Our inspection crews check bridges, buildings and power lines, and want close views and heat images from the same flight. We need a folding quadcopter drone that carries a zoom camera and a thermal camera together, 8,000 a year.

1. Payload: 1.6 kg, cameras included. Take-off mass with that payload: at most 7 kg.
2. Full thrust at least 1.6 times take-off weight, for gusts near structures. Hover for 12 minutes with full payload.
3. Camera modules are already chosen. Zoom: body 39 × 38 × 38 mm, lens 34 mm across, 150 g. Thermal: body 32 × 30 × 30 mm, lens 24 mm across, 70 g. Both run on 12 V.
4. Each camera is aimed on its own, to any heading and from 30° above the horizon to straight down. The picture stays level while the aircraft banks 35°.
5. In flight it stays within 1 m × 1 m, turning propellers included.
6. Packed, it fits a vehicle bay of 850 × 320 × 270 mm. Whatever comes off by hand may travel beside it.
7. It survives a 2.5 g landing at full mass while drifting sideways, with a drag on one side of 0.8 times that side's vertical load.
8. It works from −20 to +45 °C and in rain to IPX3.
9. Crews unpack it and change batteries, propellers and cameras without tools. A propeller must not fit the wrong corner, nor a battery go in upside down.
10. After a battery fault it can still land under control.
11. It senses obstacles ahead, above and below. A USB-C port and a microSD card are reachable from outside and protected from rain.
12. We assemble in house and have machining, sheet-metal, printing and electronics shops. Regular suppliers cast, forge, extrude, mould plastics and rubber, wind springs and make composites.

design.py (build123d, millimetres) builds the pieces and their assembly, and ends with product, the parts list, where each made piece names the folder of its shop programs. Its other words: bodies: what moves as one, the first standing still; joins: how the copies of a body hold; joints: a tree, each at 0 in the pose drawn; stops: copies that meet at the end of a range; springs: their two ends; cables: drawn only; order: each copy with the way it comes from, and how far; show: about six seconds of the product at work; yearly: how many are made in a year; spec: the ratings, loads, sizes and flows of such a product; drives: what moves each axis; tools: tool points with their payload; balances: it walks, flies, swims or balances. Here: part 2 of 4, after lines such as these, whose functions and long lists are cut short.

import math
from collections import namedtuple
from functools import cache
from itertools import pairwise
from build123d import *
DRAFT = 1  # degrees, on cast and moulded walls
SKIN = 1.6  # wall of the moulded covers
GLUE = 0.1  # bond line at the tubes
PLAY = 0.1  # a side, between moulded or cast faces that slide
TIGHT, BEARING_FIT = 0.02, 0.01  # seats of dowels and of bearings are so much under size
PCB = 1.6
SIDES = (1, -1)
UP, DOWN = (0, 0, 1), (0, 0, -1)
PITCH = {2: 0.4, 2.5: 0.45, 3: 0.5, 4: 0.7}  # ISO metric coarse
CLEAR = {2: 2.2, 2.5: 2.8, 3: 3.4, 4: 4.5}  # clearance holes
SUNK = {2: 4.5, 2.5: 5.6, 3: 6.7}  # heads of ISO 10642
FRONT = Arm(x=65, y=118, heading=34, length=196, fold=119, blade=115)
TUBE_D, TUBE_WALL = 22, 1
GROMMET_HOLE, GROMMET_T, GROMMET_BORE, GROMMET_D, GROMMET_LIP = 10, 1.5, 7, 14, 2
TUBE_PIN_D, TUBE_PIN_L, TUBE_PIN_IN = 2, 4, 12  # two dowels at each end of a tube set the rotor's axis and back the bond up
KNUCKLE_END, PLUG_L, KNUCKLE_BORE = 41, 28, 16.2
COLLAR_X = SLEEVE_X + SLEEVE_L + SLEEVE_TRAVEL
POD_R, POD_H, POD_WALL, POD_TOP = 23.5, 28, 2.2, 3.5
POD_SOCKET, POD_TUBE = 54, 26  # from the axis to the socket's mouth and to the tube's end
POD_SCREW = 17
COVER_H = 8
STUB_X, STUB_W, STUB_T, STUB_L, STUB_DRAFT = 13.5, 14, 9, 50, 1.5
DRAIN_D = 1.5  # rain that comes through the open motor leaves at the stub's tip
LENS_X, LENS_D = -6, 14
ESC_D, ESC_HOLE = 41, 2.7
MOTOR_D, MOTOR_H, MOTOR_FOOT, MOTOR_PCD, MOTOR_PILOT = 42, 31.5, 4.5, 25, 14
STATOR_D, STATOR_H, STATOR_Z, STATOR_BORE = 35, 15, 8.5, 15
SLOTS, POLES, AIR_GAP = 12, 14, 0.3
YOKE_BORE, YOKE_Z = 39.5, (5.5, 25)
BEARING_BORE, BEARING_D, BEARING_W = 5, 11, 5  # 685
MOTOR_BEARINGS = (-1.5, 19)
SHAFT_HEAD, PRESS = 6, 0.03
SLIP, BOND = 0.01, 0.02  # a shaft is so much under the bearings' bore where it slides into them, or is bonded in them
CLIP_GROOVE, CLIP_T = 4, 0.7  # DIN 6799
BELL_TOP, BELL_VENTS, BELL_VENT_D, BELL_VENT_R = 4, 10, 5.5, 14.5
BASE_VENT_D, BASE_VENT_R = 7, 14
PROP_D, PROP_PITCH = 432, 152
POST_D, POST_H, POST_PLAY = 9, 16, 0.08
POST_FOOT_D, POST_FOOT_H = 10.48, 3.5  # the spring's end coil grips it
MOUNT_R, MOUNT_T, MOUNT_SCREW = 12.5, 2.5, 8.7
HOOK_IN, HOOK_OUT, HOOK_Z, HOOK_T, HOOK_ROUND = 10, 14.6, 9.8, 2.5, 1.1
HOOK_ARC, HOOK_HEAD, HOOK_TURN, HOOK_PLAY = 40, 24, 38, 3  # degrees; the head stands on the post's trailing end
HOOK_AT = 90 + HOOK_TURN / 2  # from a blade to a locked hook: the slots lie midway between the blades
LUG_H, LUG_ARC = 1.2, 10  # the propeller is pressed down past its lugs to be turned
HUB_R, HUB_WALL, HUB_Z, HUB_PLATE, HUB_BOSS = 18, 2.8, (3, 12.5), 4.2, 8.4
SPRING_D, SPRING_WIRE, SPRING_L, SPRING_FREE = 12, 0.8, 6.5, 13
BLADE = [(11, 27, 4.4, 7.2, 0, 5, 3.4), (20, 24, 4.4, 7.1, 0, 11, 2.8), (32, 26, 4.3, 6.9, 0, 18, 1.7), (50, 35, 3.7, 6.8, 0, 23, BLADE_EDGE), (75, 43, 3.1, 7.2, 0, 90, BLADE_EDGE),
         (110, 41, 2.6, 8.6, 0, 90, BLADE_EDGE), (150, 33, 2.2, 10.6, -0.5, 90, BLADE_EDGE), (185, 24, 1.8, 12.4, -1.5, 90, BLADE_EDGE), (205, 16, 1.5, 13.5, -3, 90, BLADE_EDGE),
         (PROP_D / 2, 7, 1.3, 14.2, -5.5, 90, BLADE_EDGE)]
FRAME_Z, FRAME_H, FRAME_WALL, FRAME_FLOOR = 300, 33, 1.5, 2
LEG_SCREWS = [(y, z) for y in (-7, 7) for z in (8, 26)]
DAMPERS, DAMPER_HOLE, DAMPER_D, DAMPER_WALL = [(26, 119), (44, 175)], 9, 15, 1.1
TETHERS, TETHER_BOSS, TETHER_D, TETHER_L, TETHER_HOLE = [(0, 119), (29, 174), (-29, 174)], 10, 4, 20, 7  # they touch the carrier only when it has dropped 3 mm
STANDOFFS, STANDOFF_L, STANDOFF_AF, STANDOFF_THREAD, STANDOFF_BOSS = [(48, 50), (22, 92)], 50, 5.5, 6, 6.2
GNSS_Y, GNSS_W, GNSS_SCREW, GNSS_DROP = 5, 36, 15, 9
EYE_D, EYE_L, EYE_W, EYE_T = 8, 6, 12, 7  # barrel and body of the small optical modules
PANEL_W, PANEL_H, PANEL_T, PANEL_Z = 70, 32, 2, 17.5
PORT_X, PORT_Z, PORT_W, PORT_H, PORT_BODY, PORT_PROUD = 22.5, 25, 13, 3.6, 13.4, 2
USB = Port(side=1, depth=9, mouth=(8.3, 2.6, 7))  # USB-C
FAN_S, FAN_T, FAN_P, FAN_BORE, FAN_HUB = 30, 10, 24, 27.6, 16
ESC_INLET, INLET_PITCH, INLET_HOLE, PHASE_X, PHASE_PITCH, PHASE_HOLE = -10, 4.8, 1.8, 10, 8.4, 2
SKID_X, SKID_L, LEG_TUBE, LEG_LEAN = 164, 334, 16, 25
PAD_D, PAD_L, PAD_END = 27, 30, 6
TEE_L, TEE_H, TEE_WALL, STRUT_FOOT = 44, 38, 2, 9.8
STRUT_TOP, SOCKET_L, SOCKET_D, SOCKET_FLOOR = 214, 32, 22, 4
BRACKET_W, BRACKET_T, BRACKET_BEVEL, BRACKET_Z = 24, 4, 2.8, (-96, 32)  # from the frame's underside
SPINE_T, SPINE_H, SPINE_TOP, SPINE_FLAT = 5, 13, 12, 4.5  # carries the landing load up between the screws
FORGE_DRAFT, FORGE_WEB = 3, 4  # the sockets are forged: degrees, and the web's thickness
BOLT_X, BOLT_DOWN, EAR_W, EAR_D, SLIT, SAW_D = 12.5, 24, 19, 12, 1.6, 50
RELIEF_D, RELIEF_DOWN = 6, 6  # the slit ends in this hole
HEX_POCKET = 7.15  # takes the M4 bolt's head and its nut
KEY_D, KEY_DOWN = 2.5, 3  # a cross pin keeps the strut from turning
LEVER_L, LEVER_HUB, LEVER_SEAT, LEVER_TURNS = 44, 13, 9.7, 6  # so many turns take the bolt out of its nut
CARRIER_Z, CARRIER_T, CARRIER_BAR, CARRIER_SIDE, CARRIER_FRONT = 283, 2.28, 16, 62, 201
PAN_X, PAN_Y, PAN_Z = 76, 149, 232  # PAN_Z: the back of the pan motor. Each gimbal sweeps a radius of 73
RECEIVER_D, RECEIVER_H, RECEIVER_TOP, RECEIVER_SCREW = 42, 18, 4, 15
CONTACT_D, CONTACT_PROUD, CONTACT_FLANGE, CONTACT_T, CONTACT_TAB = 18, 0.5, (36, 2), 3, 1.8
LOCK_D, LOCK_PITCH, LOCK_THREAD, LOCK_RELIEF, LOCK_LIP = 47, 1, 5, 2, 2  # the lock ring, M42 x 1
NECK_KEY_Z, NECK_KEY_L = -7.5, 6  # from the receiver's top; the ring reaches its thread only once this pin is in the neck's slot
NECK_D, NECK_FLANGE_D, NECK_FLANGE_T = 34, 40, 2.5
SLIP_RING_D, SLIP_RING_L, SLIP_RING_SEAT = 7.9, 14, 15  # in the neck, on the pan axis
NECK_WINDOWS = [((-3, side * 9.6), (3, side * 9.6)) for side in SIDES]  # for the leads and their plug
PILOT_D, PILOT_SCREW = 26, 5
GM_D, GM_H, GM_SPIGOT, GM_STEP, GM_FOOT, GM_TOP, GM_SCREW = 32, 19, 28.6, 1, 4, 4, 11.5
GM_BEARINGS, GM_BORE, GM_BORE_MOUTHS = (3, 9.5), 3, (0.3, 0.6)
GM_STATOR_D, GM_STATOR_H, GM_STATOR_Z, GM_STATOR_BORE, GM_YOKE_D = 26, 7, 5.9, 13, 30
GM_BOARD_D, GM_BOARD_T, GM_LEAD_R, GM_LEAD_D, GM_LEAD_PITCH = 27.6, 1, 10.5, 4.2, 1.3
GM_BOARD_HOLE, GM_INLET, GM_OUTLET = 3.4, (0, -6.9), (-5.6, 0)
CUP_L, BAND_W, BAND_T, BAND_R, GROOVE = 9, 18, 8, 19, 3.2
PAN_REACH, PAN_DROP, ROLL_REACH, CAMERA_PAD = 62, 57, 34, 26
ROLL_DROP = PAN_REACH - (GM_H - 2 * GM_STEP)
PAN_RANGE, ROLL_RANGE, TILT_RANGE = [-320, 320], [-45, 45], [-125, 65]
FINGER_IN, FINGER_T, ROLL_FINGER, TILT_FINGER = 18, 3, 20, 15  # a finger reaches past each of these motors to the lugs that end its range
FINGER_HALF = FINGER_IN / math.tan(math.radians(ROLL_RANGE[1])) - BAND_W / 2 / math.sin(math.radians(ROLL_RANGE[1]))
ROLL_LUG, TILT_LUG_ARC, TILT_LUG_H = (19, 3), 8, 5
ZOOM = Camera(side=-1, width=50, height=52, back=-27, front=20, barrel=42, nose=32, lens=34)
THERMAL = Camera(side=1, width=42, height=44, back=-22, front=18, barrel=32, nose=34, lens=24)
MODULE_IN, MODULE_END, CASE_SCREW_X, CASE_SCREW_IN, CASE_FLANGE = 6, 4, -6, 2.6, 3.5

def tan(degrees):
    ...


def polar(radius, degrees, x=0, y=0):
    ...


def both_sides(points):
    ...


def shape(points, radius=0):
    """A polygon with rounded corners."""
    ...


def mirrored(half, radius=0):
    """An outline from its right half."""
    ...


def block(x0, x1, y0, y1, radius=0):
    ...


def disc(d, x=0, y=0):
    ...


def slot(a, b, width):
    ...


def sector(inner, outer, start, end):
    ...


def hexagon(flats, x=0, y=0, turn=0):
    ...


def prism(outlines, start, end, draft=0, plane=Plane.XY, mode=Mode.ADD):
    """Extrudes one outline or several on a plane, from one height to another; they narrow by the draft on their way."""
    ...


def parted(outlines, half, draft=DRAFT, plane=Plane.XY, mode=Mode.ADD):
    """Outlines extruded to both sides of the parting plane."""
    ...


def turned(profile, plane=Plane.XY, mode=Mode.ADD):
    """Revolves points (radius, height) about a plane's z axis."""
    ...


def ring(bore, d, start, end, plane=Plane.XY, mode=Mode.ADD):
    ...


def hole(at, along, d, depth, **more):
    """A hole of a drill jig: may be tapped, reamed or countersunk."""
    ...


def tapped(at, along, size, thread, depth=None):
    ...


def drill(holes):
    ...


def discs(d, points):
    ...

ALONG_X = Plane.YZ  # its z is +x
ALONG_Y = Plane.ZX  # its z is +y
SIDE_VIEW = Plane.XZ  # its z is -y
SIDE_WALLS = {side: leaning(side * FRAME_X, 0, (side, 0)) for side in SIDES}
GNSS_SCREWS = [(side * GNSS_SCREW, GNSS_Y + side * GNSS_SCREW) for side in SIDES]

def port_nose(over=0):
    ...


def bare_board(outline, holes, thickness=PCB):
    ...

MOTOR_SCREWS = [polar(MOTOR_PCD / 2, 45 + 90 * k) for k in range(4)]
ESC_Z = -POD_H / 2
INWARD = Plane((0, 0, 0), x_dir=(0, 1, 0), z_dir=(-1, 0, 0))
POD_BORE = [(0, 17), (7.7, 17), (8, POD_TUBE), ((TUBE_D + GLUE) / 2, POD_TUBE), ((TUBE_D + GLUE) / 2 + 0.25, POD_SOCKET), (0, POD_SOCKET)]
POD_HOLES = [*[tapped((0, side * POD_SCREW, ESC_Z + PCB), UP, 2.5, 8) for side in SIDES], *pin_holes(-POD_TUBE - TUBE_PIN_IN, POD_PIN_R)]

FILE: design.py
def make_motor_pod(machined=True):
    """The motor's seat. Two bosses carry the speed controller; their bare ends lie on its copper and take its heat."""
    top, room = POD_H / 2, POD_R - POD_WALL
    with BuildPart() as pod:
        turned([(0, -top), (POD_R - 0.25, -top), (POD_R, 0), (POD_R - 0.4, top - 2.5), (POD_R - 2.5, top), (0, top)])
        turned([(0, 15), (top - 0.5, 15), (TUBE_D / 2 + 2, POD_SOCKET - 3), (TUBE_D / 2 + 1.4, POD_SOCKET), (0, POD_SOCKET)], INWARD)
        turned([(0, -top), (room + 0.3, -top), (room - 0.5, top - POD_TOP - 1), (room - 1.5, top - POD_TOP), (0, top - POD_TOP)], mode=Mode.SUBTRACT)
        turned(POD_BORE, INWARD, Mode.SUBTRACT)
        for side in SIDES:
            prism(slot((0, side * POD_SCREW), (0, side * (POD_SCREW + 2.6)), 6.2), top - POD_TOP + 0.5, ESC_Z + PCB, DRAFT)
        for x, y, d in [(0, 0, MOTOR_PILOT + PLAY), (BASE_VENT_R, 0, BASE_VENT_D), *[(x, y, CLEAR[3]) for x, y in MOTOR_SCREWS]]:
            ring(0, d, top - POD_TOP, top, Plane((x, y, 0)), Mode.SUBTRACT)
        if machined:
            drill(POD_HOLES)
    return pod.part


def stub_outline(wall=0):
    return block(STUB_X - STUB_T / 2 + wall, STUB_X + STUB_T / 2 - wall, wall - STUB_W / 2, STUB_W / 2 - wall, 3.6 - wall)


def make_pod_cover():
    """Closes the pod from below; the radio antenna hangs in its stub. Its rim lies on z = 0."""
    rim, floor = POD_R - 0.25, SKIN - COVER_H
    with BuildPart() as cover:
        turned([(0, 0), (rim, 0), (rim - 1, 2 - COVER_H), (rim - 3, -COVER_H), (0, -COVER_H)])
        prism(stub_outline(), 1 - COVER_H, -COVER_H - STUB_L, STUB_DRAFT)
        fillet(cover.edges().group_by(Axis.Z)[0], 2)
        turned([(0, 0), (rim - SKIN, 0), (rim - SKIN - 0.9, floor + 1.1), (rim - SKIN - 2, floor), (0, floor)], mode=Mode.SUBTRACT)
        prism(stub_outline(1.4), floor, floor - STUB_L, STUB_DRAFT, mode=Mode.SUBTRACT)
        for side in SIDES:
            prism(slot((0, side * POD_SCREW), (0, side * (POD_SCREW + 1.8)), 5.6), floor - 0.2, 0, DRAFT)
            prism(disc(CLEAR[2.5] + 0.1, 0, side * POD_SCREW), 0, -COVER_H, 0.6, mode=Mode.SUBTRACT)
        ring(0, DRAIN_D, -COVER_H - STUB_L, floor - STUB_L, Plane((STUB_X, 0, 0)), Mode.SUBTRACT)
        ring(0, LENS_D + GLUE, -COVER_H, floor, Plane((LENS_X, 0, 0)), Mode.SUBTRACT)
    return cover.part


def make_lamp_lens():
    """Its flange lies on z = 0, inside the cover."""
    r = LENS_D / 2
    with BuildPart() as lens:
        turned([(0, -4.4), (r - 3, -4), (r - 0.8, -3), (r, -SKIN), (r, 0), (r + 1.5, 0), (r + 1.5, 1.2), (r - 1.3, 1.2), (r - 1.4, -1.3), (r - 1.9, -2.1), (r - 3.3, -2.7), (0, -3)])
    return lens.part


def make_speed_controller():
    wires = [(ESC_INLET, side * INLET_PITCH / 2, INLET_HOLE) for side in SIDES] + [(PHASE_X, k * PHASE_PITCH, PHASE_HOLE) for k in (-1, 0, 1)]
    return bare_board(disc(ESC_D), [(0, side * POD_SCREW, ESC_HOLE) for side in SIDES] + [(STUB_X + 2, 0, 3), *wires])


# ---------------------------------------------------------------- rotor motors and propellers

MOTOR_TUBE = MOTOR_BEARINGS[1] + BEARING_W  # top of the bearing tube
BASE_VENTS = [polar(BASE_VENT_R, 90 * k) for k in range(4)]
BELL_VENT_POINTS = [polar(BELL_VENT_R, 360 / BELL_VENTS * k) for k in range(BELL_VENTS)]
MOUNT_SCREWS = [(0, side * MOUNT_SCREW) for side in SIDES]


def bearing_seats(start, seats, end):
    """The bore of a motor's tube from below: two seats with lead-ins, and the shoulder between them."""
    r, shoulder = (BEARING_D - BEARING_FIT) / 2, BEARING_D / 2 - 0.6
    return [(r + 0.3, start), (r, start + 0.3), (r, seats[0] + BEARING_W), (shoulder, seats[0] + BEARING_W), (shoulder, seats[1]), (r, seats[1]), (r, end - 0.3), (r + 0.3, end)]


# Turned outlines as (radius, height), from below
MOTOR_BASE_OUT = [(MOTOR_PILOT / 2 - 0.3, -1.5), (MOTOR_PILOT / 2, -1.2), (MOTOR_PILOT / 2, 0), (MOTOR_D / 2 - 1, 0), (MOTOR_D / 2 - 0.5, 0.5), (MOTOR_D / 2 - 0.5, MOTOR_FOOT - 0.5),
                  (MOTOR_D / 2 - 1, MOTOR_FOOT), (STATOR_BORE / 2 + 1.2, MOTOR_FOOT), (STATOR_BORE / 2 + 1.2, STATOR_Z), (STATOR_BORE / 2 - 0.02, STATOR_Z),
                  (STATOR_BORE / 2 - 0.02, MOTOR_TUBE - 0.4), (STATOR_BORE / 2 - 0.4, MOTOR_TUBE)]
MOTOR_BASE_IN = bearing_seats(-1.5, MOTOR_BEARINGS, MOTOR_TUBE)
BELL_Z = STATOR_Z + STATOR_H
BELL_OUT = [(YOKE_BORE / 2 - 0.3, BELL_Z), (YOKE_BORE / 2 - 0.02, BELL_Z + 0.3), (YOKE_BORE / 2 - 0.02, YOKE_Z[1]), (MOTOR_D / 2, YOKE_Z[1]), (MOTOR_D / 2, MOTOR_H - 3.5), (MOTOR_D / 2 - 3, MOTOR_H),
            (POST_FOOT_D / 2, MOTOR_H), (POST_FOOT_D / 2, MOTOR_H + POST_FOOT_H), ((POST_D - POST_PLAY) / 2, MOTOR_H + POST_FOOT_H + 1),
            ((POST_D - POST_PLAY) / 2, MOTOR_H + POST_H - 0.5), (POST_D / 2 - 0.5, MOTOR_H + POST_H)]
BELL_IN = [(YOKE_BORE / 2 - 1.6, BELL_Z), (YOKE_BORE / 2 - 1.6, MOTOR_H - BELL_TOP), (SHAFT_HEAD / 2 + 0.3, MOTOR_H - BELL_TOP), (SHAFT_HEAD / 2, MOTOR_H - BELL_TOP + 0.3), (SHAFT_HEAD / 2, MOTOR_H + POST_H)]
GROOVE_Z = MOTOR_BEARINGS[0] - CLIP_T - 0.05
SHAFT_TOP = MOTOR_H + POST_H
SHAFT_OUT = [(BEARING_BORE / 2 - 0.3, GROOVE_Z - 1.5), ((BEARING_BORE - SLIP) / 2, GROOVE_Z - 1.2), ((BEARING_BORE - SLIP) / 2, MOTOR_TUBE),
             ((SHAFT_HEAD + PRESS) / 2, MOTOR_TUBE), ((SHAFT_HEAD + PRESS) / 2, SHAFT_TOP - 0.8), (SHAFT_HEAD / 2 - 0.25, SHAFT_TOP)]


def make_motor_base():
    with BuildPart() as base:
        turned(MOTOR_BASE_OUT + MOTOR_BASE_IN[::-1])
        for points, d in ((MOTOR_SCREWS, 3), (BASE_VENTS, BASE_VENT_D)):
            with Locations(*points):
                Cylinder(d / 2, 3 * MOTOR_FOOT, mode=Mode.SUBTRACT)
    return base.part


def make_motor_bell():
    with BuildPart() as bell:
        turned(BELL_OUT + BELL_IN[::-1])
        for points, d in ((MOUNT_SCREWS, 2.5), (BELL_VENT_POINTS, BELL_VENT_D)):
            with Locations(*[(x, y, MOTOR_H - BELL_TOP / 2) for x, y in points]):
                Cylinder(d / 2, BELL_TOP, mode=Mode.SUBTRACT)
    return bell.part


def make_motor_shaft():
    with BuildPart() as shaft:
        turned([(0, SHAFT_OUT[0][1]), *SHAFT_OUT, (0, SHAFT_TOP)])
        ring(CLIP_GROOVE, BEARING_D, GROOVE_Z, MOTOR_BEARINGS[0], mode=Mode.SUBTRACT)
    return shaft.part


def hook_head(hand):
    """From and to which angle a hook's head reaches, about the middle of its post."""
    return sorted((-hand * HOOK_ARC / 2, hand * (HOOK_HEAD - HOOK_ARC / 2)))


def make_propeller_mount(hand):
    """Two hooks that pass through the propeller's hub. Their heads find the windows only in a hub of the same hand."""
    post, (start, end) = sector(HOOK_IN, MOUNT_R, -HOOK_ARC / 2, HOOK_ARC / 2), hook_head(hand)
    post = post.fillet_2d(HOOK_ROUND, [corner for corner in post.vertices() if hand * corner.Y > 0])
    with BuildPart() as mount:
        ring(POST_FOOT_D + PLAY, 2 * MOUNT_R - 0.6, 0, MOUNT_T)
        for turn in (0, 180):
            for to in (0, HOOK_Z + HOOK_T):
                prism(Rot(0, 0, turn) * post, MOUNT_T, to, 0.5)
            prism(sector(MOUNT_R - 1, HOOK_OUT, turn + start + 1.5, turn + end - 1.5), HOOK_Z, HOOK_Z + HOOK_T)
        with Locations(*MOUNT_SCREWS):
            Cylinder(CLEAR[2.5] / 2, 3 * MOUNT_T, mode=Mode.SUBTRACT)
    return mount.part


def make_propeller_mount_ccw():
    return make_propeller_mount(1)


def make_propeller_mount_cw():
    return make_propeller_mount(-1)


def camber_line(row, hand, shares):
    """Points (y, z) along a blade's middle line, from the trailing edge (0) to the leading edge (1), and the thickness at each."""
    radius, chord, thick, height, sweep, steepest, edge = row
    pitch = min(math.atan(PROP_PITCH / (2 * math.pi * radius)), math.radians(steepest))
    points = []
    for s in shares:
        arch = 4 * s * (1 - s)
        full = 2.6 * s * math.sqrt(max(1 - s, 0))
        points.append((hand * (sweep + (s - 0.5) * chord * math.cos(pitch)), height + (s - 0.5) * chord * math.sin(pitch) + 0.035 * chord * arch, edge + (thick - edge) * full))
    return points


CHORD_SHARES = (0, 0.2, 0.4, 0.6, 0.8, 0.93, 1)


def hub_slot(hand):
    """The track of a hook's post, with the window for its head at the entry end; about the middle of the locked post."""
    start, end = [angle - hand * HOOK_TURN for angle in hook_head(hand)]
    with BuildSketch() as outline:
        add(sector(HOOK_IN - 0.3, MOUNT_R + 0.2, *sorted((hand * (HOOK_ARC / 2 + 0.2), -hand * (HOOK_TURN + HOOK_ARC / 2 + HOOK_PLAY)))))
        add(sector(HOOK_IN - 0.3, HOOK_OUT + 0.4, start - HOOK_PLAY, end + HOOK_PLAY))
        fillet(outline.vertices(), HOOK_ROUND)
    return outline.face()


HUB_BORE = hole((0, 0, POST_H), DOWN, POST_D - 0.2, POST_H - MOUNT_T - SPRING_L + 1, ream=POST_D)  # centres the propeller on the bell's post


def make_propeller(hand, machined=True):
    """hand 1 turns anticlockwise seen from above. The motor's torque drives the hooks to the ends of their slots; when it brakes, they bear on square lugs."""
    low, high = HUB_Z
    plate, inner = HOOK_Z - HUB_PLATE, HUB_R - HUB_WALL
    with BuildPart() as blade:
        for row in BLADE:
            line = camber_line(row, hand, CHORD_SHARES)
            with BuildSketch(Plane.YZ.offset(row[0])):
                with BuildLine():
                    back = Spline(*[(y, z + t / 2) for y, z, t in line], periodic=False)
                    face = Spline(*[(y, z - t / 2) for y, z, t in line])
                    Line(back @ 0, face @ 0)
                    Line(back @ 1, face @ 1)
                make_face()
        loft()
        ring(0, 2 * HUB_R - HUB_WALL, -10, 20, mode=Mode.SUBTRACT)
    with BuildPart() as propeller:
        middle, seat_z, cored = plate + HUB_PLATE / 2, MOUNT_T + SPRING_L, POST_D / 2 - 0.3
        turned([(cored, seat_z + 0.6), (cored + 0.6, seat_z), (SPRING_D / 2 + 0.3, seat_z), (SPRING_D / 2 + 0.4, plate), (inner - 0.5, plate), (inner + 0.1, plate - 0.6), (inner + 0.2, low),
                (HUB_R - 0.15, low), (HUB_R, middle), (HUB_R - 0.15, high - 0.6), (HUB_R - 0.8, high), (inner + 0.1, high), (inner, HOOK_Z), (HUB_BOSS + 0.6, HOOK_Z), (HUB_BOSS - 0.6, HOOK_Z + 1.5),
                (HUB_BOSS - 1, POST_H), (cored + 0.06, POST_H)], Plane.XY.rotated((0, 0, 90)))
        for turn in (0, 180):
            add(blade.part.rotate(Axis.Z, turn))
            hook = turn + hand * HOOK_AT
            prism(Rot(0, 0, hook) * hub_slot(hand), low, HOOK_Z, mode=Mode.SUBTRACT)
            behind = hook - hand * HOOK_ARC / 2
            prism(sector(MOUNT_R + 0.4, inner + 0.5, *sorted((behind, behind - hand * LUG_ARC))), HOOK_Z, HOOK_Z + LUG_H)
        if machined:
            drill([HUB_BORE])
    return propeller.part


def make_propeller_ccw(machined=True):
    return make_propeller(1, machined)


def make_propeller_cw(machined=True):
    return make_propeller(-1, machined)


def make_propeller_spring():
    with BuildPart() as spring:
        ring(SPRING_D - 2 * SPRING_WIRE, SPRING_D, 0, SPRING_L)
    return spring.part


# ---------------------------------------------------------------- legs

LEG = Location((SKID_X, 0, PAD_D / 2), (0, -LEG_LEAN, 0))
SOCKET = LEG * Location((0, 0, STRUT_TOP))  # the right socket's own frame: on its floor, z up the strut
BRACKET = Plane(SOCKET.inverse() * Location((0, 0, FRAME_Z)) * SIDE_WALLS[1].location)  # the frame's side wall, seen from the socket
SOCKET_BORE = LEG_TUBE + 0.04
BRACKET_HOLES = [hole(BRACKET.from_local_coords((y, z, BRACKET_T - abs(y) * tan(FORGE_DRAFT))), -BRACKET.z_dir, CLEAR[3], BRACKET_T + 1, countersink=SUNK[3] + 0.1) for y, z in LEG_SCREWS]
KEY_HOLE = hole((0, SOCKET_D / 2, -KEY_DOWN), (0, -1, 0), KEY_D - 0.1, SOCKET_D + 2, ream=KEY_D - TIGHT)
RELIEF_HOLE = hole((SOCKET_D / 2, 0, -RELIEF_DOWN), (-1, 0, 0), RELIEF_D, (SOCKET_D - LEG_TUBE) / 2 + 2)
SAW_Z = 4 - BOLT_DOWN
SAW_X = LEG_TUBE / 2 - 3.5 + SAW_D / 2


def make_leg_socket(machined=True):
    """A slit collar on a bracket that is screwed to the frame. The same fore and aft, so that it serves both sides."""
    seen = lambda up, out: tuple(BRACKET.from_local_coords((0, up, out)))[::2]
    low, high = BRACKET_Z
    r = SOCKET_D / 2
    with BuildPart() as socket:
        parted(shape([seen(low, -1), seen(low, BRACKET_T), seen(high - BRACKET_BEVEL, BRACKET_T), seen(high, BRACKET_T - BRACKET_BEVEL * tan(LEG_LEAN + DRAFT)),
                      seen(high, -1)]), BRACKET_W / 2, FORGE_DRAFT, SIDE_VIEW)
        heel, crest = (r - 0.5, SOCKET_FLOOR - 2), BRACKET_T + SPINE_H
        parted(shape([(-r + 2, heel[1]), (r - 2, heel[1]), seen(0, crest - 1), seen(0, BRACKET_T - 0.5), seen(low + 8, BRACKET_T - 0.5)]), FORGE_WEB / 2, FORGE_DRAFT, SIDE_VIEW)  # web
        parted(shape([(heel[0] - 3, heel[1]), heel, seen(1, crest), seen(1, crest - 2.8)]), 6, FORGE_DRAFT, SIDE_VIEW)  # outer flange
        parted(shape([seen(-6, BRACKET_T - 0.5), seen(-6, crest - 0.6), seen(SPINE_TOP, crest - 0.6), seen(SPINE_TOP + SPINE_FLAT, crest - 0.6 - SPINE_FLAT * tan(LEG_LEAN + DRAFT)),
                      seen(high - 4, BRACKET_T + 0.5), seen(high - 4, BRACKET_T - 0.5)]), SPINE_T / 2, FORGE_DRAFT, SIDE_VIEW)  # spine
        turned([(0, -SOCKET_L - (0 if machined else 1.2)), (r - 0.8, -SOCKET_L), (r, 1 - SOCKET_L), (r, SOCKET_FLOOR - 2), (r - 1.5, SOCKET_FLOOR - 0.8), (0, SOCKET_FLOOR + 0.4)])
        parted(disc(EAR_D, BOLT_X, -BOLT_DOWN), EAR_W / 2, FORGE_DRAFT, SIDE_VIEW)
        if machined:  # the forging is solid
            prism(block(-BRACKET_W, BRACKET_W, low - 5, high + 5), 0, -5, plane=BRACKET, mode=Mode.SUBTRACT)
            for side in SIDES:  # broached; the nut is bonded into the forward ear
                prism(hexagon(HEX_POCKET, BOLT_X, -BOLT_DOWN, 30), side * EAR_W / 2, side * (EAR_W / 2 - 3.2), 0, SIDE_VIEW, Mode.SUBTRACT)
            parted(disc(CLEAR[4], BOLT_X, -BOLT_DOWN), EAR_W / 2 - 3, 0, SIDE_VIEW, Mode.SUBTRACT)
            turned([(0, -SOCKET_L), (LEG_TUBE / 2 + 0.6, -SOCKET_L), (LEG_TUBE / 2 - 0.6, 1.2 - SOCKET_L), (0, 1.2 - SOCKET_L)], mode=Mode.SUBTRACT)  # lead-in
            ring(0, SOCKET_BORE, -SOCKET_L, 0, mode=Mode.SUBTRACT)
            prism(disc(SAW_D, SAW_X, SAW_Z), -SLIT / 2, SLIT / 2, plane=SIDE_VIEW, mode=Mode.SUBTRACT)
            drill([KEY_HOLE, RELIEF_HOLE, *BRACKET_HOLES])
    return socket.part


def make_leg_lever():
    """Turns the clamp's bolt, whose head is bonded into it. It bears on z = 0."""
    top = LEVER_HUB
    with BuildPart() as lever:
        prism(disc(EAR_D), top - 2, 0, 3)
        prism(disc(EAR_D), top - 2, top, DRAFT)
        for end in (top, top - 4):
            prism(shape([(0, -4.5), (LEVER_L - 14, -3), (LEVER_L, -5), (LEVER_L, 5), (LEVER_L - 14, 3), (0, 4.5)], 2.5), top - 2, end, 8)
        prism(hexagon(HEX_POCKET), top, LEVER_SEAT, DRAFT, mode=Mode.SUBTRACT)
        prism(disc(CLEAR[4] + 0.2), 0, LEVER_SEAT, 1.5, mode=Mode.SUBTRACT)
    return lever.part


def make_skid_tee():
    bore = LEG_TUBE / 2 + GLUE / 2
    r = bore + TEE_WALL
    with BuildPart() as tee:
        turned([(0, -TEE_L / 2), (r - 0.6, -TEE_L / 2), (r + 0.4, -12), (r + 0.4, 12), (r - 0.6, TEE_L / 2), (0, TEE_L / 2)], ALONG_Y)
        turned([(0, 0), (r, 0), (r, TEE_H - 8), (r - 0.5, TEE_H), (0, TEE_H)])
        parted(mirrored([(TEE_L / 2 - 2, r - 1.5), (r - 1.5, TEE_H - 10)]), 1, plane=ALONG_X)  # gussets
        turned([(0, -TEE_L / 2), (bore + 0.2, -TEE_L / 2), (bore, 0), (bore + 0.2, TEE_L / 2), (0, TEE_L / 2)], ALONG_Y, Mode.SUBTRACT)
        turned([(0, STRUT_FOOT), (bore, STRUT_FOOT), (bore + 0.25, TEE_H), (0, TEE_H)], mode=Mode.SUBTRACT)
    return tee.part


def make_skid_pad():
    """Its mouth lies on z = 0."""
    r, bore = PAD_D / 2, (LEG_TUBE - 0.5) / 2  # it is stretched over the skid
    with BuildPart() as pad:
        turned([(bore + 0.6, 0), (r - 3.5, 0), (r, 6), (r, PAD_L - 3), (r - 3, PAD_L), (0, PAD_L), (0, PAD_L - PAD_END), (bore, PAD_L - PAD_END), (bore, 1)])
        fillet(pad.edges().filter_by(lambda e: e.geom_type == GeomType.CIRCLE and e.radius > r - 3.2), 2)
    return pad.part


# ---------------------------------------------------------------- camera carrier and gimbals

RECEIVER_SCREWS = [polar(RECEIVER_SCREW, angle) for angle in (90, 225, 315)]  # uneven, so that receiver and contact socket go on one way only
CARRIER_HOLES = [*[(x, y, DAMPER_HOLE) for x, y in both_sides(DAMPERS)], *[(x, y, TETHER_HOLE) for x, y in TETHERS], *[(side * PAN_X, PAN_Y, CONTACT_D + 1) for side in SIDES],
                 *[(side * PAN_X + x, PAN_Y + y, CLEAR[2.5]) for side in SIDES for x, y in RECEIVER_SCREWS], *[(side * PILOT_SCREW, CARRIER_FRONT, 2.4) for side in SIDES]]
(_, REAR_BAR), (_, CROSS_BAR), HALF_BAR, EYE_R = *DAMPERS, CARRIER_BAR / 2, RECEIVER_D / 2
CARRIER_OUTLINE = [(CARRIER_SIDE + 4, REAR_BAR - HALF_BAR), (PAN_X + EYE_R, PAN_Y - 12), (PAN_X + EYE_R, PAN_Y + 12), (CARRIER_SIDE - 4, CROSS_BAR + HALF_BAR), (CARRIER_SIDE - 6, CARRIER_FRONT + 6)]
CARRIER_WINDOWS = [[(PAN_X - EYE_R, REAR_BAR + HALF_BAR), (PAN_X - EYE_R - 4, PAN_Y - 6), (PAN_X - EYE_R - 4, CROSS_BAR - HALF_BAR)], [(34, CROSS_BAR + HALF_BAR - 2), (38, CARRIER_FRONT - 5)]]
CARRIER_CORNER = 4


def make_carrier():
    with BuildPart() as carrier:
        prism(mirrored(CARRIER_OUTLINE, CARRIER_CORNER), 0, CARRIER_T)
        prism([mirrored(half, CARRIER_CORNER) for half in CARRIER_WINDOWS] + [disc(d, x, y) for x, y, d in CARRIER_HOLES], 0, CARRIER_T, mode=Mode.SUBTRACT)
    return carrier.part


DAMPER_GAP, DAMPER_BORE = FRAME_Z - CARRIER_Z - CARRIER_T, DAMPER_HOLE - 2 * DAMPER_WALL
DAMPER_BEAD, DAMPER_LIP, DAMPER_COLLAR = 3, 1.8, 1.4


def damper_room():
    """The hollow of the ball."""
    low, high = DAMPER_COLLAR + 1, DAMPER_GAP - DAMPER_COLLAR - 1
    with BuildPart() as room:
        with BuildSketch(Plane.XZ):
            with BuildLine():
                Polyline((DAMPER_BORE / 2, low), (0, low), (0, high), (DAMPER_BORE / 2, high))
                ThreePointArc((DAMPER_BORE / 2, high), (DAMPER_D / 2 - DAMPER_WALL, DAMPER_GAP / 2), (DAMPER_BORE / 2, low))
            make_face()
        revolve(axis=Axis.Z)
    return room.part


def make_damper():
    """A hollow silicone ball whose necks snap into the carrier (below z = 0) and the frame's floor. It is drawn as the gimbals stretch it."""
    neck, bead, bore = DAMPER_HOLE / 2, DAMPER_HOLE / 2 + DAMPER_LIP, DAMPER_BORE / 2
    low, high, top = -CARRIER_T, DAMPER_GAP + FRAME_FLOOR, DAMPER_GAP - DAMPER_COLLAR
    with BuildPart() as damper:
        with BuildSketch(Plane.XZ):
            with BuildLine():
                Polyline((neck + 0.3, DAMPER_COLLAR + 0.3), (bead, DAMPER_COLLAR - 0.5), (bead, 0), (neck, 0), (neck, low), (bead, low), (bead, low - 1), (neck - 0.2, low - DAMPER_BEAD),
                         (bore, low - DAMPER_BEAD), (bore, high + DAMPER_BEAD), (neck - 0.2, high + DAMPER_BEAD), (bead, high + 1), (bead, high), (neck, high), (neck, DAMPER_GAP),
                         (bead, DAMPER_GAP), (bead, top + 0.5), (neck + 0.3, top - 0.3))
                ThreePointArc((neck + 0.3, top - 0.3), (DAMPER_D / 2, DAMPER_GAP / 2), (neck + 0.3, DAMPER_COLLAR + 0.3))
            make_face()
        revolve(axis=Axis.Z)
        add(damper_room(), mode=Mode.SUBTRACT)
    return damper.part


# Receiver and lock ring, from the carrier's underside
THREAD_R, THREAD_Z = RECEIVER_D / 2, (-RECEIVER_H, LOCK_THREAD + 1 - RECEIVER_H)
RECEIVER_OUT = [(THREAD_R - 0.7, -RECEIVER_H), (THREAD_R, 0.7 - RECEIVER_H), (THREAD_R, -0.5), (THREAD_R - 0.5, 0)]
RECEIVER_IN = [(NECK_D / 2 + 0.6, -RECEIVER_H), (NECK_D / 2 + PLAY, 0.5 - RECEIVER_H), (NECK_D / 2 + PLAY, -RECEIVER_TOP), (CONTACT_D / 2 + 0.05, -RECEIVER_TOP), (CONTACT_D / 2 + 0.05, 0)]
RECEIVER_RELIEF = RECEIVER_D - 1.6
RECEIVER_HOLES = [*[tapped((x, y, 0), DOWN, 2.5, RECEIVER_TOP + 1, RECEIVER_TOP + 2) for x, y in RECEIVER_SCREWS],
                  hole((0, THREAD_R, NECK_KEY_Z), (0, -1, 0), KEY_D - 0.1, NECK_KEY_L, ream=KEY_D - TIGHT)]
LOCK_TOP, LOCK_SEAT = LOCK_THREAD - RECEIVER_H, -RECEIVER_H - NECK_FLANGE_T
LOCK_BOTTOM, LOCK_BORE, LOCK_GROOVE = LOCK_SEAT - LOCK_LIP, NECK_D + 2, RECEIVER_D + 0.6
LOCK_OUT = [(LOCK_D / 2 - 1, LOCK_BOTTOM), (LOCK_D / 2, LOCK_BOTTOM + 1), (LOCK_D / 2, LOCK_TOP - 0.5), (LOCK_D / 2 - 0.5, LOCK_TOP)]


def make_gimbal_receiver():
    """Hangs under the carrier. A gimbal's neck is pushed in over the key pin, and the lock ring draws its flange against the mouth."""
    with BuildPart() as receiver:
        turned(RECEIVER_OUT + RECEIVER_IN[::-1])
        ring(RECEIVER_RELIEF, RECEIVER_D + 1, THREAD_Z[1], THREAD_Z[1] + LOCK_RELIEF, mode=Mode.SUBTRACT)
        drill(RECEIVER_HOLES)
    return receiver.part


def make_lock_ring():
    """A knurled union nut that is captive on the neck."""
    with BuildPart() as lock:
        turned([*LOCK_OUT, (THREAD_R + 0.2, LOCK_TOP), (THREAD_R, LOCK_TOP - 0.2), (THREAD_R, -RECEIVER_H), (LOCK_GROOVE / 2, -RECEIVER_H), (LOCK_GROOVE / 2, LOCK_SEAT),
                (LOCK_BORE / 2, LOCK_SEAT), (LOCK_BORE / 2, LOCK_BOTTOM)])
    return lock.part


GM_SCREWS = [(side * GM_SCREW, 0) for side in SIDES]
CUP_BORE = GM_SPIGOT + 2 * PLAY
CUP_ROOM = [(0, 0), (CUP_BORE / 2 + 0.1, 0), (CUP_BORE / 2 - 0.05, CUP_L - SKIN - 0.6), (CUP_BORE / 2 - 0.7, CUP_L - SKIN), (0, CUP_L - SKIN)]
NECK_CARRIER = CARRIER_Z - PAN_Z + GM_STEP  # the carrier's underside, from the neck's foot
NECK_L, NECK_SHOULDER, PLUG_R = NECK_CARRIER - RECEIVER_TOP - CONTACT_PROUD, NECK_CARRIER - RECEIVER_H, NECK_D / 2 - 2

def cup_room(plane, boss_drop):
    """Hollows the cup that takes a gimbal motor: z runs from the rim inward, and two bosses carry the screws."""
    with BuildPart() as room:
        turned(CUP_ROOM, plane)
        for x, y in GM_SCREWS:
            prism(slot((x, y), (1.2 * x, y), 5.2), CUP_L, boss_drop, DRAFT, plane, Mode.SUBTRACT)
    add(room.part, mode=Mode.SUBTRACT)


def cup_screws(plane):
    return [hole(plane.from_local_coords((x, y, CUP_L)), -plane.z_dir, CLEAR[2], CUP_L, countersink=SUNK[2]) for x, y in GM_SCREWS]


def make_gimbal_neck():
    """Carries the pan motor in a cup at its foot (z = 0), the slip ring in a collar above that, and the contact plug in its top."""
    r, flange, ledge = NECK_D / 2, NECK_SHOULDER - NECK_FLANGE_T, NECK_L - CONTACT_T
    key, floor = (KEY_D + PLAY) / 2, NECK_CARRIER + NECK_KEY_Z - KEY_D
    with BuildPart() as neck:
        turned([(0, 0), (GM_D / 2, 0), (r, CUP_L), (r + 0.4, flange), (NECK_FLANGE_D / 2, flange), (NECK_FLANGE_D / 2, NECK_SHOULDER), (r, NECK_SHOULDER), (r - 0.12, NECK_L - 0.6), (r - 0.6, NECK_L), (0, NECK_L)])
        turned([(0, CUP_L), (PLUG_R - 0.85, CUP_L), (PLUG_R - 0.5, ledge), (PLUG_R, ledge), (PLUG_R + 0.04, NECK_L), (0, NECK_L)], mode=Mode.SUBTRACT)
        prism(disc(SLIP_RING_D + 3.2), CUP_L, SLIP_RING_SEAT, DRAFT)
        cup_room(Plane.XY, GM_STEP + GM_BOARD_T)
        prism(disc(SLIP_RING_D + 0.3), SLIP_RING_SEAT, CUP_L - SKIN, 0.6, mode=Mode.SUBTRACT)
        prism([slot(*ends, 4.6) for ends in NECK_WINDOWS], CUP_L - SKIN, CUP_L, mode=Mode.SUBTRACT)
        prism(mirrored([(key, floor), (key, NECK_L - 1.5), (key + 1, NECK_L)]), 1 - PLUG_R, -r, plane=SIDE_VIEW, mode=Mode.SUBTRACT)  # the key pin's slot
        prism(block(-CONTACT_TAB / 2 - 0.05, CONTACT_TAB / 2 + 0.05, -r, 1 - PLUG_R), ledge, NECK_L, mode=Mode.SUBTRACT)  # clocks the contact plug
        for x, y in GM_SCREWS:
            turned([(0, CUP_L), (SUNK[2] / 2, CUP_L), (CLEAR[2] / 2, CUP_L - (SUNK[2] - CLEAR[2]) / 2), (CLEAR[2] / 2 + 0.08, 0), (0, 0)], Plane((x, y, 0)), Mode.SUBTRACT)
    return neck.part


GM_TUBE = GM_BEARINGS[1] + BEARING_W
GM_BASE_OUT = [(GM_SPIGOT / 2 - 0.3, 0), (GM_SPIGOT / 2, 0.3), (GM_SPIGOT / 2, GM_STEP), (GM_D / 2, GM_STEP), (GM_D / 2, GM_FOOT - 0.3), (GM_D / 2 - 0.3, GM_FOOT), (GM_STATOR_BORE / 2 + 1, GM_FOOT),
               (GM_STATOR_BORE / 2 + 1, GM_STATOR_Z), (GM_STATOR_BORE / 2 - 0.02, GM_STATOR_Z), (GM_STATOR_BORE / 2 - 0.02, GM_TUBE - 0.3), (GM_STATOR_BORE / 2 - 0.3, GM_TUBE)]
GM_BASE_IN = bearing_seats(0, GM_BEARINGS, GM_TUBE)
GM_YOKE_Z = (GM_STATOR_Z - 0.5, GM_STATOR_Z + GM_STATOR_H + 0.5)
GM_BELL_OUT = [(GM_D / 2 - 0.3, GM_FOOT + 0.5), (GM_D / 2, GM_FOOT + 0.8), (GM_D / 2, GM_H - GM_STEP), (GM_SPIGOT / 2, GM_H - GM_STEP), (GM_SPIGOT / 2, GM_H - 0.3), (GM_SPIGOT / 2 - 0.3, GM_H)]
GM_BELL_IN = [(GM_YOKE_D / 2 + 0.35, GM_FOOT + 0.5), (GM_YOKE_D / 2 + 0.03, GM_FOOT + 0.8), (GM_YOKE_D / 2 + 0.03, GM_YOKE_Z[1]), (GM_YOKE_D / 2 - 1, GM_YOKE_Z[1]), (GM_YOKE_D / 2 - 1, GM_H - GM_TOP),
              (SHAFT_HEAD / 2 + 0.3, GM_H - GM_TOP), (SHAFT_HEAD / 2, GM_H - GM_TOP + 0.3), (SHAFT_HEAD / 2, GM_H)]
GM_SHAFT_OUT = [(BEARING_BORE / 2 - 0.3, 0.4), ((BEARING_BORE - BOND) / 2, 0.7), ((BEARING_BORE - BOND) / 2, GM_TUBE),
                ((SHAFT_HEAD + PRESS) / 2, GM_TUBE), ((SHAFT_HEAD + PRESS) / 2, GM_H - 0.6), (SHAFT_HEAD / 2 - 0.25, GM_H)]


def make_gimbal_motor_base():
    with BuildPart() as base:
        turned(GM_BASE_OUT + GM_BASE_IN[::-1])
        for x, y in GM_SCREWS:
            ring(0, 2, 0, GM_FOOT, Plane((x, y, 0)), Mode.SUBTRACT)
        ring(0, GM_LEAD_D, 0, GM_FOOT, Plane((0, -GM_LEAD_R, 0)), Mode.SUBTRACT)
    return base.part


def make_gimbal_bell():
    with BuildPart() as bell:
        turned(GM_BELL_OUT + GM_BELL_IN[::-1])
        for x, y in GM_SCREWS:
            ring(0, 2, GM_H - GM_TOP, GM_H, Plane((x, y, 0)), Mode.SUBTRACT)
    return bell.part


def make_gimbal_shaft():
    """Hollow, for the loom, and countersunk at both mouths."""
    r, foot, (lower, upper) = GM_BORE / 2, GM_SHAFT_OUT[0][1], GM_BORE_MOUTHS
    with BuildPart() as shaft:
        turned([(r, foot + lower), (r + lower, foot), *GM_SHAFT_OUT, (r + upper, GM_H), (r, GM_H - upper)])
    return shaft.part


def make_gimbal_board():
    return bare_board(disc(GM_BOARD_D), [(0, 0, GM_BOARD_HOLE)] + [(x, y, CLEAR[2]) for x, y in GM_SCREWS], GM_BOARD_T)


def arm_cups(reach, drop):
    """The rims of a gimbal arm's two cups: on the bell that turns it, and under the next motor's base."""
    return Plane((0, 0, 0), x_dir=UP, z_dir=(0, -1, 0)), Plane((reach, -drop, 0), x_dir=UP, z_dir=(1, 0, 0))


def band(reach, drop, width, short):
    """The outline of the curved band between the cups, which stops short of their axes."""
    x, y = reach + CUP_L / 2, -CUP_L / 2
    with BuildSketch() as sketch:
        with BuildLine():
            outer, inner = [FilletPolyline((short, y + out), (x + out, y + out), (x + out, short - drop), radius=BAND_R + out) for out in (width / 2, -width / 2)]
            Line(outer @ 0, inner @ 0)
            Line(outer @ 1, inner @ 1)
        make_face()
    return sketch.face()


def make_gimbal_arm(reach, drop, finger, lug, machined=True):
    """Two cups at right angles, a band with a groove for the loom, and the finger that stops the next axis. The band and a lug opposite it meet the last arm's finger."""
    r, cups = GM_D / 2, arm_cups(reach, drop)
    with BuildPart() as arm:
        parted(band(reach, drop, BAND_T, 11.5), BAND_W / 2)
        parted(block(reach - finger, reach + CUP_L / 2, FINGER_IN - drop, FINGER_IN + FINGER_T - drop, 0.8), FINGER_HALF)
        if lug:
            parted(block(-lug[0], -11.5, -0.5 - lug[1], -0.5), BAND_W / 2)
        for cup in cups:
            turned([(0, 0), (r, 0), (r, CUP_L - 1.8), (r - 1.6, CUP_L - 0.05), (0, CUP_L + 0.45)], cup)
        for cup, boss_drop in zip(cups, (GM_STEP, GM_STEP + GM_BOARD_T)):
            cup_room(cup, boss_drop)
        prism(band(reach, drop, GROOVE + 0.4, 12.5), r, -1, 0.6, mode=Mode.SUBTRACT)
        prism(band(reach, drop, GROOVE + 0.4, r + 0.6), -BAND_W / 2, -3, DRAFT, mode=Mode.SUBTRACT)
        if machined:
            drill([h for cup in cups for h in cup_screws(cup)])
    return arm.part


def make_pan_arm(machined=True):
    return make_gimbal_arm(PAN_REACH, PAN_DROP, ROLL_FINGER, None, machined)


def make_roll_arm(machined=True):
    return make_gimbal_arm(ROLL_REACH, ROLL_DROP, TILT_FINGER, ROLL_LUG, machined)


def camera_body(camera, wall=0, pad=False):
    """Half of a camera's case, or with a wall its room: x toward the lens, z from the seam along the tilt axis."""
    with BuildPart() as body:
        prism(block(camera.back + wall, camera.front - wall, wall - camera.height / 2, camera.height / 2 - wall, 9 - wall), 0, camera.width / 2 - wall, 1.5)
        fillet(body.edges().group_by(Axis.Z)[-1], 3.5 - wall)
        r = camera.barrel / 2 - wall
        turned([(0, 0), (r, 0), (r - 0.6, camera.nose - 2 - 0.4 * wall), (r - 2.4 + 0.6 * wall, camera.nose - wall - 0.3), (camera.lens / 2 - 1, camera.nose - wall),
                (0, camera.nose - wall)], ALONG_X)
        split(bisect_by=Plane.XY, keep=Keep.TOP)
        if pad:
            prism(disc(GM_D + 0.8 - 2 * wall), 5, CAMERA_PAD - 2 if wall else CAMERA_PAD + GM_STEP, DRAFT)
        if pad and not wall:
            for tilt, way in zip(TILT_RANGE, (1, -1)):  # the lugs that meet the roll arm's finger
                face = 180 + camera.side * (way * math.degrees(math.atan(FINGER_HALF / FINGER_IN)) - tilt)
                arc = sorted((face, face + camera.side * way * TILT_LUG_ARC))
                prism(sector(GM_D / 2 - 0.6, FINGER_IN + 2.4, *arc), camera.width / 2 - 4, CAMERA_PAD + GM_STEP, 0.5)
                prism(sector(GM_D / 2 + 0.5, FINGER_IN + 2.4, *arc), camera.width / 2 - 4, CAMERA_PAD + GM_STEP + TILT_LUG_H, 0.5)
    return body.part


def case_screws(camera):
    return [(CASE_SCREW_X, side * (camera.height / 2 - CASE_SCREW_IN)) for side in SIDES]


def case_slots(camera, width):
    """Round each screw of a camera's case, and out through the wall."""
    return [slot((x, y), (x, 1.3 * y), width) for x, y in case_screws(camera)]


def make_camera_half(camera, driven):
    """Two ribs in each half cradle the module, and four stand at its ends; two screws draw the cover on to the driven half."""
    top, core = camera.width / 2, camera.width / 2 - MODULE_IN
    with BuildPart() as inside:
        prism([block(x - 0.7, x + 0.7, -camera.height, camera.height) for x in (camera.back + 10, camera.front - 10)], CAMERA_PAD, 3, 0.5)
        prism(block(-camera.height, camera.height, -core - 0.25, core + 0.25), 0, core, 0.6, mode=Mode.SUBTRACT)
        for end, outward in ((camera.back + MODULE_END, -1), (camera.front - MODULE_END, 1)):
            prism([block(end - 0.02 * outward, end + outward * (MODULE_END - 1), y - 0.6, y + 0.6) for y in (core - 6, 6 - core)], top, core - 4, 0.5)
        prism(case_slots(camera, 5.6 if driven else 7.4), top, 0, 0.8)
        add(camera_body(camera, SKIN / 2, driven), mode=Mode.INTERSECT)
    with BuildPart() as half:
        add(camera_body(camera, pad=driven))
        add(camera_body(camera, SKIN, driven), mode=Mode.SUBTRACT)
        add(inside.part)
        ring(0, camera.lens + GLUE, camera.nose - 3, camera.nose, ALONG_X, Mode.SUBTRACT)
        if driven:
            prism(discs(1.85, case_screws(camera)), 0, 8, 0.6, mode=Mode.SUBTRACT)
            prism(disc(CUP_BORE + 0.1), CAMERA_PAD + GM_STEP, CAMERA_PAD, 3, mode=Mode.SUBTRACT)
            for x, y, d in [(0, 0, 5), *[(y, x, CLEAR[2]) for x, y in GM_SCREWS]]:
                ring(0, d, CAMERA_PAD - 2, CAMERA_PAD, Plane((x, y, 0)), Mode.SUBTRACT)
        else:
            prism(case_slots(camera, 5), top, CASE_FLANGE, 0.8, mode=Mode.SUBTRACT)
            prism(discs(2.4, case_screws(camera)), 0, CASE_FLANGE, 0.6, mode=Mode.SUBTRACT)
            for k in range(-2, 3):  # cooling ribs
                prism(slot((camera.back + 10, 5 * k), (camera.front - 10, 5 * k), 1.8), camera.width / 2 - 0.2, camera.width / 2 + 1, 8)
    return half.part


def make_zoom_case():
    return make_camera_half(ZOOM, True)


def make_zoom_cover():
    return make_camera_half(ZOOM, False)


def make_thermal_case():
    return make_camera_half(THERMAL, True)


def make_thermal_cover():
    return make_camera_half(THERMAL, False)


# ---------------------------------------------------------------- bought parts


def make_screw(kind, size, length):
    """The head bears on z = 0 and the shank points down; a countersunk head ends at z = 0."""
    r, tip = size / 2, 0.12 * size
    head, high = {"cap": {2.5: (4.5, 2.5), 3: (5.5, 3)}, "button": {2.5: (4.7, 1.4), 3: (5.7, 1.65)}, "pan": {2: (4, 1.6), 2.2: (4.2, 1.8)}, "sunk": {2: (SUNK[2], 0), 3: (SUNK[3], 0)}}[kind][size]
    crown = {"cap": [(r, 0), (head / 2, 0), (head / 2, high - 0.3), (head / 2 - 0.3, high)],
             "button": [(r, 0), (head / 2, 0), (head / 2, 0.25), (head * 0.38, high * 0.7), (head * 0.24, high)],
             "pan": [(r, 0), (head / 2, 0), (head / 2, high / 2), (head * 0.3, high)],
             "sunk": [(r, r - head / 2), (head / 2, 0)]}[kind]
    with BuildPart() as screw:
        turned([(0, -length), (r - tip, -length), (r, tip - length), *crown, (0, high)])
        key = {"cap": size - 0.5, "button": size - 1, "pan": 1.3, "sunk": round(size * 0.66, 1)}[kind]
        prism([block(-1.1, 1.1, -0.25, 0.25), block(-0.25, 0.25, -1.1, 1.1)] if kind == "pan" else hexagon(key), high, high - 0.4 * size, mode=Mode.SUBTRACT)
    return screw.part


def make_ring(bore, d, height):
    with BuildPart() as part:
        ring(bore, d, 0, height)
    return part.part


def make_dowel(d, length):
    with BuildPart() as dowel:
        Cylinder(d / 2, length, align=(Align.CENTER, Align.CENTER, Align.MIN))
        chamfer(dowel.edges().filter_by(GeomType.CIRCLE), d / 10)
    return dowel.part


def make_nut(size, flats, height):
    with BuildPart() as nut:
        prism(hexagon(flats), 0, height)
        ring(0, size, 0, height, mode=Mode.SUBTRACT)
    return nut.part


def make_clamp_bolt():
    with BuildPart() as bolt:
        prism(hexagon(7), 0, 2.8)
        turned([(0, -30), (1.55, -30), (2, -29.5), (2, 0), (0, 0)])
    return bolt.part


def make_contact_socket():
    """Its flange lies on the carrier, on z = 0, under the receiver's screws."""
    d, thick = CONTACT_FLANGE
    with BuildPart() as socket:
        ring(0, d, 0, thick)
        ring(0, CONTACT_D, -CARRIER_T - RECEIVER_TOP - CONTACT_PROUD, 0)
        prism(discs(CLEAR[2.5], RECEIVER_SCREWS), 0, thick, mode=Mode.SUBTRACT)
    return socket.part


def make_contact_plug():
    with BuildPart() as plug:
        prism([disc(2 * PLUG_R - GLUE), block(-CONTACT_TAB / 2, CONTACT_TAB / 2, -PLUG_R - 1.2, 0)], 0, CONTACT_T)
    return plug.part


def make_slip_ring_case():
    """In the neck's frame: its flange lies on the collar."""
    floor = CUP_L - SKIN
    with BuildPart() as case:
        ring(0, SLIP_RING_D, floor, floor + SLIP_RING_L)
        ring(0, SLIP_RING_D + 3, SLIP_RING_SEAT, SLIP_RING_SEAT + 1.2)
        ring(0, 5.1, floor, SLIP_RING_SEAT + 0.1, mode=Mode.SUBTRACT)
    return case.part


def make_slip_ring_rotor():
    """In the neck's frame: its leads leave through the spigot that is bonded into the pan shaft."""
    with BuildPart() as rotor:
        ring(0, 5, CUP_L - SKIN - 2, SLIP_RING_SEAT)
        ring(GM_BORE - 0.7, GM_BORE - GLUE, -3, CUP_L - SKIN - 2)
    return rotor.part


def make_standoff():
    """Its stud points down from z = 0."""
    up, down, pitch = (Align.CENTER, Align.CENTER, Align.MIN), (Align.CENTER, Align.CENTER, Align.MAX), PITCH[3]
    with BuildPart() as standoff:
        Cylinder(0.59 * STANDOFF_AF, STANDOFF_L, align=up)
        chamfer(standoff.edges().filter_by(GeomType.CIRCLE), 0.08 * STANDOFF_AF)
        with BuildSketch():
            RegularPolygon(STANDOFF_AF / 2, 6, major_radius=False, rotation=30)
        extrude(amount=STANDOFF_L, mode=Mode.INTERSECT)
        with Locations((0, 0, STANDOFF_L)):
            Cylinder(3 / 2, STANDOFF_THREAD, align=down, mode=Mode.SUBTRACT)
        Cylinder(3 / 2 - 0.65 * pitch, 1.5 * pitch, align=down)  # undercut
        with Locations((0, 0, -1.5 * pitch)):
            Cylinder(3 / 2, STANDOFF_THREAD - 1.5 * pitch, align=down)
        chamfer(standoff.edges().group_by(Axis.Z)[0], 0.6 * pitch)
    return standoff.part


def make_e_clip():
    with BuildPart() as clip:
        ring(CLIP_GROOVE, 9, 0, CLIP_T)
        prism(shape([(0, -1.67), (2, -1.67), (5, -3), (5, 3), (2, 1.67), (0, 1.67)]), 0, CLIP_T, mode=Mode.SUBTRACT)
    return clip.part


def make_o_ring(bore, cord):
    with BuildPart() as seal:
        Torus((bore + cord) / 2, cord / 2)
    return seal.part


def make_grommet():
    """The wall lies under z = 0."""
    with BuildPart() as grommet:
        with Locations((0, 0, GROMMET_LIP / 2), (0, 0, -GROMMET_T - GROMMET_LIP / 2)):
            Cylinder(GROMMET_D / 2, GROMMET_LIP)
        fillet(grommet.edges(), 0.4 * GROMMET_LIP)
        ring(0, GROMMET_HOLE, -GROMMET_T, 0)
        ring(0, GROMMET_BORE, -GROMMET_T - GROMMET_LIP, GROMMET_LIP, mode=Mode.SUBTRACT)
        fillet(grommet.edges().filter_by(GeomType.CIRCLE).filter_by(lambda e: abs(e.radius - GROMMET_BORE / 2) < 0.01), 0.2 * GROMMET_LIP)
    return grommet.part


def make_bearing_outer():
    r, w = BEARING_D / 2, BEARING_W
    with BuildPart() as outer:
        turned([(3.5, 0.3), (4.7, 0.3), (4.7, 0), (r, 0), (r, w), (4.7, w), (4.7, w - 0.3), (3.5, w - 0.3)])
    return outer.part


def make_arm_tube(arm):
    """z runs outward from the knuckle's shoulder; -y is down."""
    length = arm.length - POD_TUBE - KNUCKLE_END
    with BuildPart() as tube:
        ring(TUBE_D - 2 * TUBE_WALL, TUBE_D, 0, length)
        parted(discs(TUBE_PIN_D, [(0, TUBE_PIN_IN), (0, length - TUBE_PIN_IN)]), TUBE_D, 0, SIDE_VIEW, Mode.SUBTRACT)
        if arm is FRONT:
            prism(slot((0, COLLAR_X + 14 - KNUCKLE_END), (0, COLLAR_X + 20 - KNUCKLE_END), 3), 0, TUBE_D, plane=SIDE_VIEW, mode=Mode.SUBTRACT)
    return tube.part


def make_strut():
    with BuildPart() as strut:
        ring(LEG_TUBE - 2 * TUBE_WALL, LEG_TUBE, STRUT_FOOT, STRUT_TOP)
        parted(slot((0, STRUT_TOP - KEY_DOWN), (0, STRUT_TOP + 3), KEY_D + PLAY), LEG_TUBE, 0, SIDE_VIEW, Mode.SUBTRACT)
    return strut.part


def make_stator(d, bore, height, z, tooth, back):
    """A stack of twelve teeth, without the coils."""
    r, hub = d / 2, bore / 2 + back
    with BuildPart() as stator:
        ring(bore, 2 * hub, z, z + height)
        for k in range(SLOTS):
            turn = Rot(0, 0, 360 / SLOTS * k)
            prism(turn * sector(r - 0.9, r, -13, 13), z, z + height)
            prism(turn * block(hub - 0.4, r - 0.6, -tooth / 2, tooth / 2), z, z + height)
    return stator.part


def make_windings(d, bore, height, z, tooth, back, overhang):
    r, hub = d / 2, bore / 2 + back
    with BuildPart() as windings:
        coil = shape([(hub + 0.4, -0.22 * hub), (r - 1.3, -0.21 * r), (r - 1.3, 0.21 * r), (hub + 0.4, 0.22 * hub)])
        prism([Rot(0, 0, 360 / SLOTS * k) * coil for k in range(SLOTS)], z - overhang, z + height + overhang)
        ring(2 * hub + 1, 2 * hub + 3, z - overhang, z - overhang + 0.8)  # the links between the coils
        prism([Rot(0, 0, 360 / SLOTS * k) * block(hub - 0.4, r - 0.6, -tooth / 2, tooth / 2) for k in range(SLOTS)], z, z + height, mode=Mode.SUBTRACT)
    return windings.part


def make_magnet_ring(stator_d, gap, bore, d, yoke, magnets):
    """A steel yoke with fourteen arc magnets."""
    with BuildPart() as rotor:
        ring(bore, d, *yoke)
        prism([sector(stator_d / 2 + gap, bore / 2 + 0.1, 360 / POLES * k - 10, 360 / POLES * k + 10) for k in range(POLES)], *magnets)
    return rotor.part


def make_slab(width, length, height, radius=0):
    with BuildPart() as slab:
        prism(block(-width / 2, width / 2, -length / 2, length / 2, radius), 0, height)
    return slab.part


def make_eye(d=EYE_D, width=EYE_W):
    """A small optical or sonar module: the barrel stands on z = 0 and looks up."""
    with BuildPart() as eye:
        prism(block(-width / 2, width / 2, -width / 2, width / 2, 1), 0, -EYE_T)
        turned([(0, 0), (d / 2, 0), (d / 2, EYE_L), (d / 2 - 0.8, EYE_L), (d / 2 - 1.4, EYE_L - 0.8), (0, EYE_L - 0.4)])
    return eye.part


def make_camera_module(camera):
    half, r = camera.width / 2 - MODULE_IN, camera.lens / 2
    with BuildPart() as module:
        prism(block(camera.back + MODULE_END, camera.front - MODULE_END, -half, half, 4), -half, half)
        turned([(0, 0), (r, 0), (r, camera.nose + 1), (r - 1.5, camera.nose + 1), (r - 3.5, camera.nose - 2), (r / 2, camera.nose - 0.8), (0, camera.nose - 0.4)], ALONG_X)
    return module.part


def make_pilot_camera():
    """Hangs from z = 0 and looks along +y."""
    r = PILOT_D / 2
    with BuildPart() as camera:
        turned([(0, -9), (r - 4, -9), (r, -5), (r, 5), (r - 3, 10), (7, 12), (7, 15), (5.8, 15), (5, 14), (0, 14.6)], Plane((0, 0, -r - 1), z_dir=(0, 1, 0)))
        prism(block(-8, 8, -4, 4, 2), 0, -6)
        prism(discs(2, both_sides([(PILOT_SCREW, 0)])), 0, -5, mode=Mode.SUBTRACT)
    return camera.part


def make_gnss_module():
    """Its board's upper face lies on z = 0."""
    with BuildPart() as module:
        prism(block(-GNSS_W / 2, GNSS_W / 2, -GNSS_W / 2, GNSS_W / 2, 2), 0, -PCB)
        prism(block(-12.5, 12.5, -12.5, 12.5, 2), 0, 4)  # ceramic patch
        prism(block(-10, 10, -8, 8), -PCB, -PCB - 2.5)  # shield
        prism([disc(2.4, x, y - GNSS_Y) for x, y in GNSS_SCREWS], 0, -PCB, mode=Mode.SUBTRACT)
    return module.part


def make_port(port):
    """Its nose stands on z = 0 and reaches through the rear panel."""
    wide, high, deep = port.mouth
    with BuildPart() as socket:
        prism(block(-PORT_BODY / 2, PORT_BODY / 2, -2.8, 2.8), 0, -port.depth)
        prism(port_nose(), 0, PANEL_T + PORT_PROUD)
        prism(block(-wide / 2, wide / 2, -high / 2, high / 2, high * 0.45 if port is USB else 0), PANEL_T + PORT_PROUD, PANEL_T + PORT_PROUD - deep, mode=Mode.SUBTRACT)
    return socket.part


def make_fan_frame():
    with BuildPart() as frame:
        prism(block(-FAN_S / 2, FAN_S / 2, -FAN_S / 2, FAN_S / 2, 2.5), 0, FAN_T)
        prism([disc(FAN_BORE), *discs(3.2, both_sides([(FAN_P / 2, FAN_P / 2), (FAN_P / 2, -FAN_P / 2)]))], 0, FAN_T, mode=Mode.SUBTRACT)
        prism([disc(FAN_HUB), *[Rot(0, 0, 120 * k - 90) * block(6, FAN_BORE / 2 + 0.4, -1.5, 1.5) for k in range(3)]], 0, 1.8)
    return frame.part


def make_fan_rotor():
    with BuildPart() as rotor:
        ring(0, FAN_HUB, 2.2, FAN_T - 0.5)
        for k in range(7):
            prism(shape([(-3, 2.8), (-2.2, 2.8), (3, 9), (2.2, 9)]), FAN_HUB / 2 - 1, FAN_BORE / 2 - 0.9, plane=Plane(Rot(0, 0, 360 / 7 * k) * ALONG_X.location))
    return rotor.part
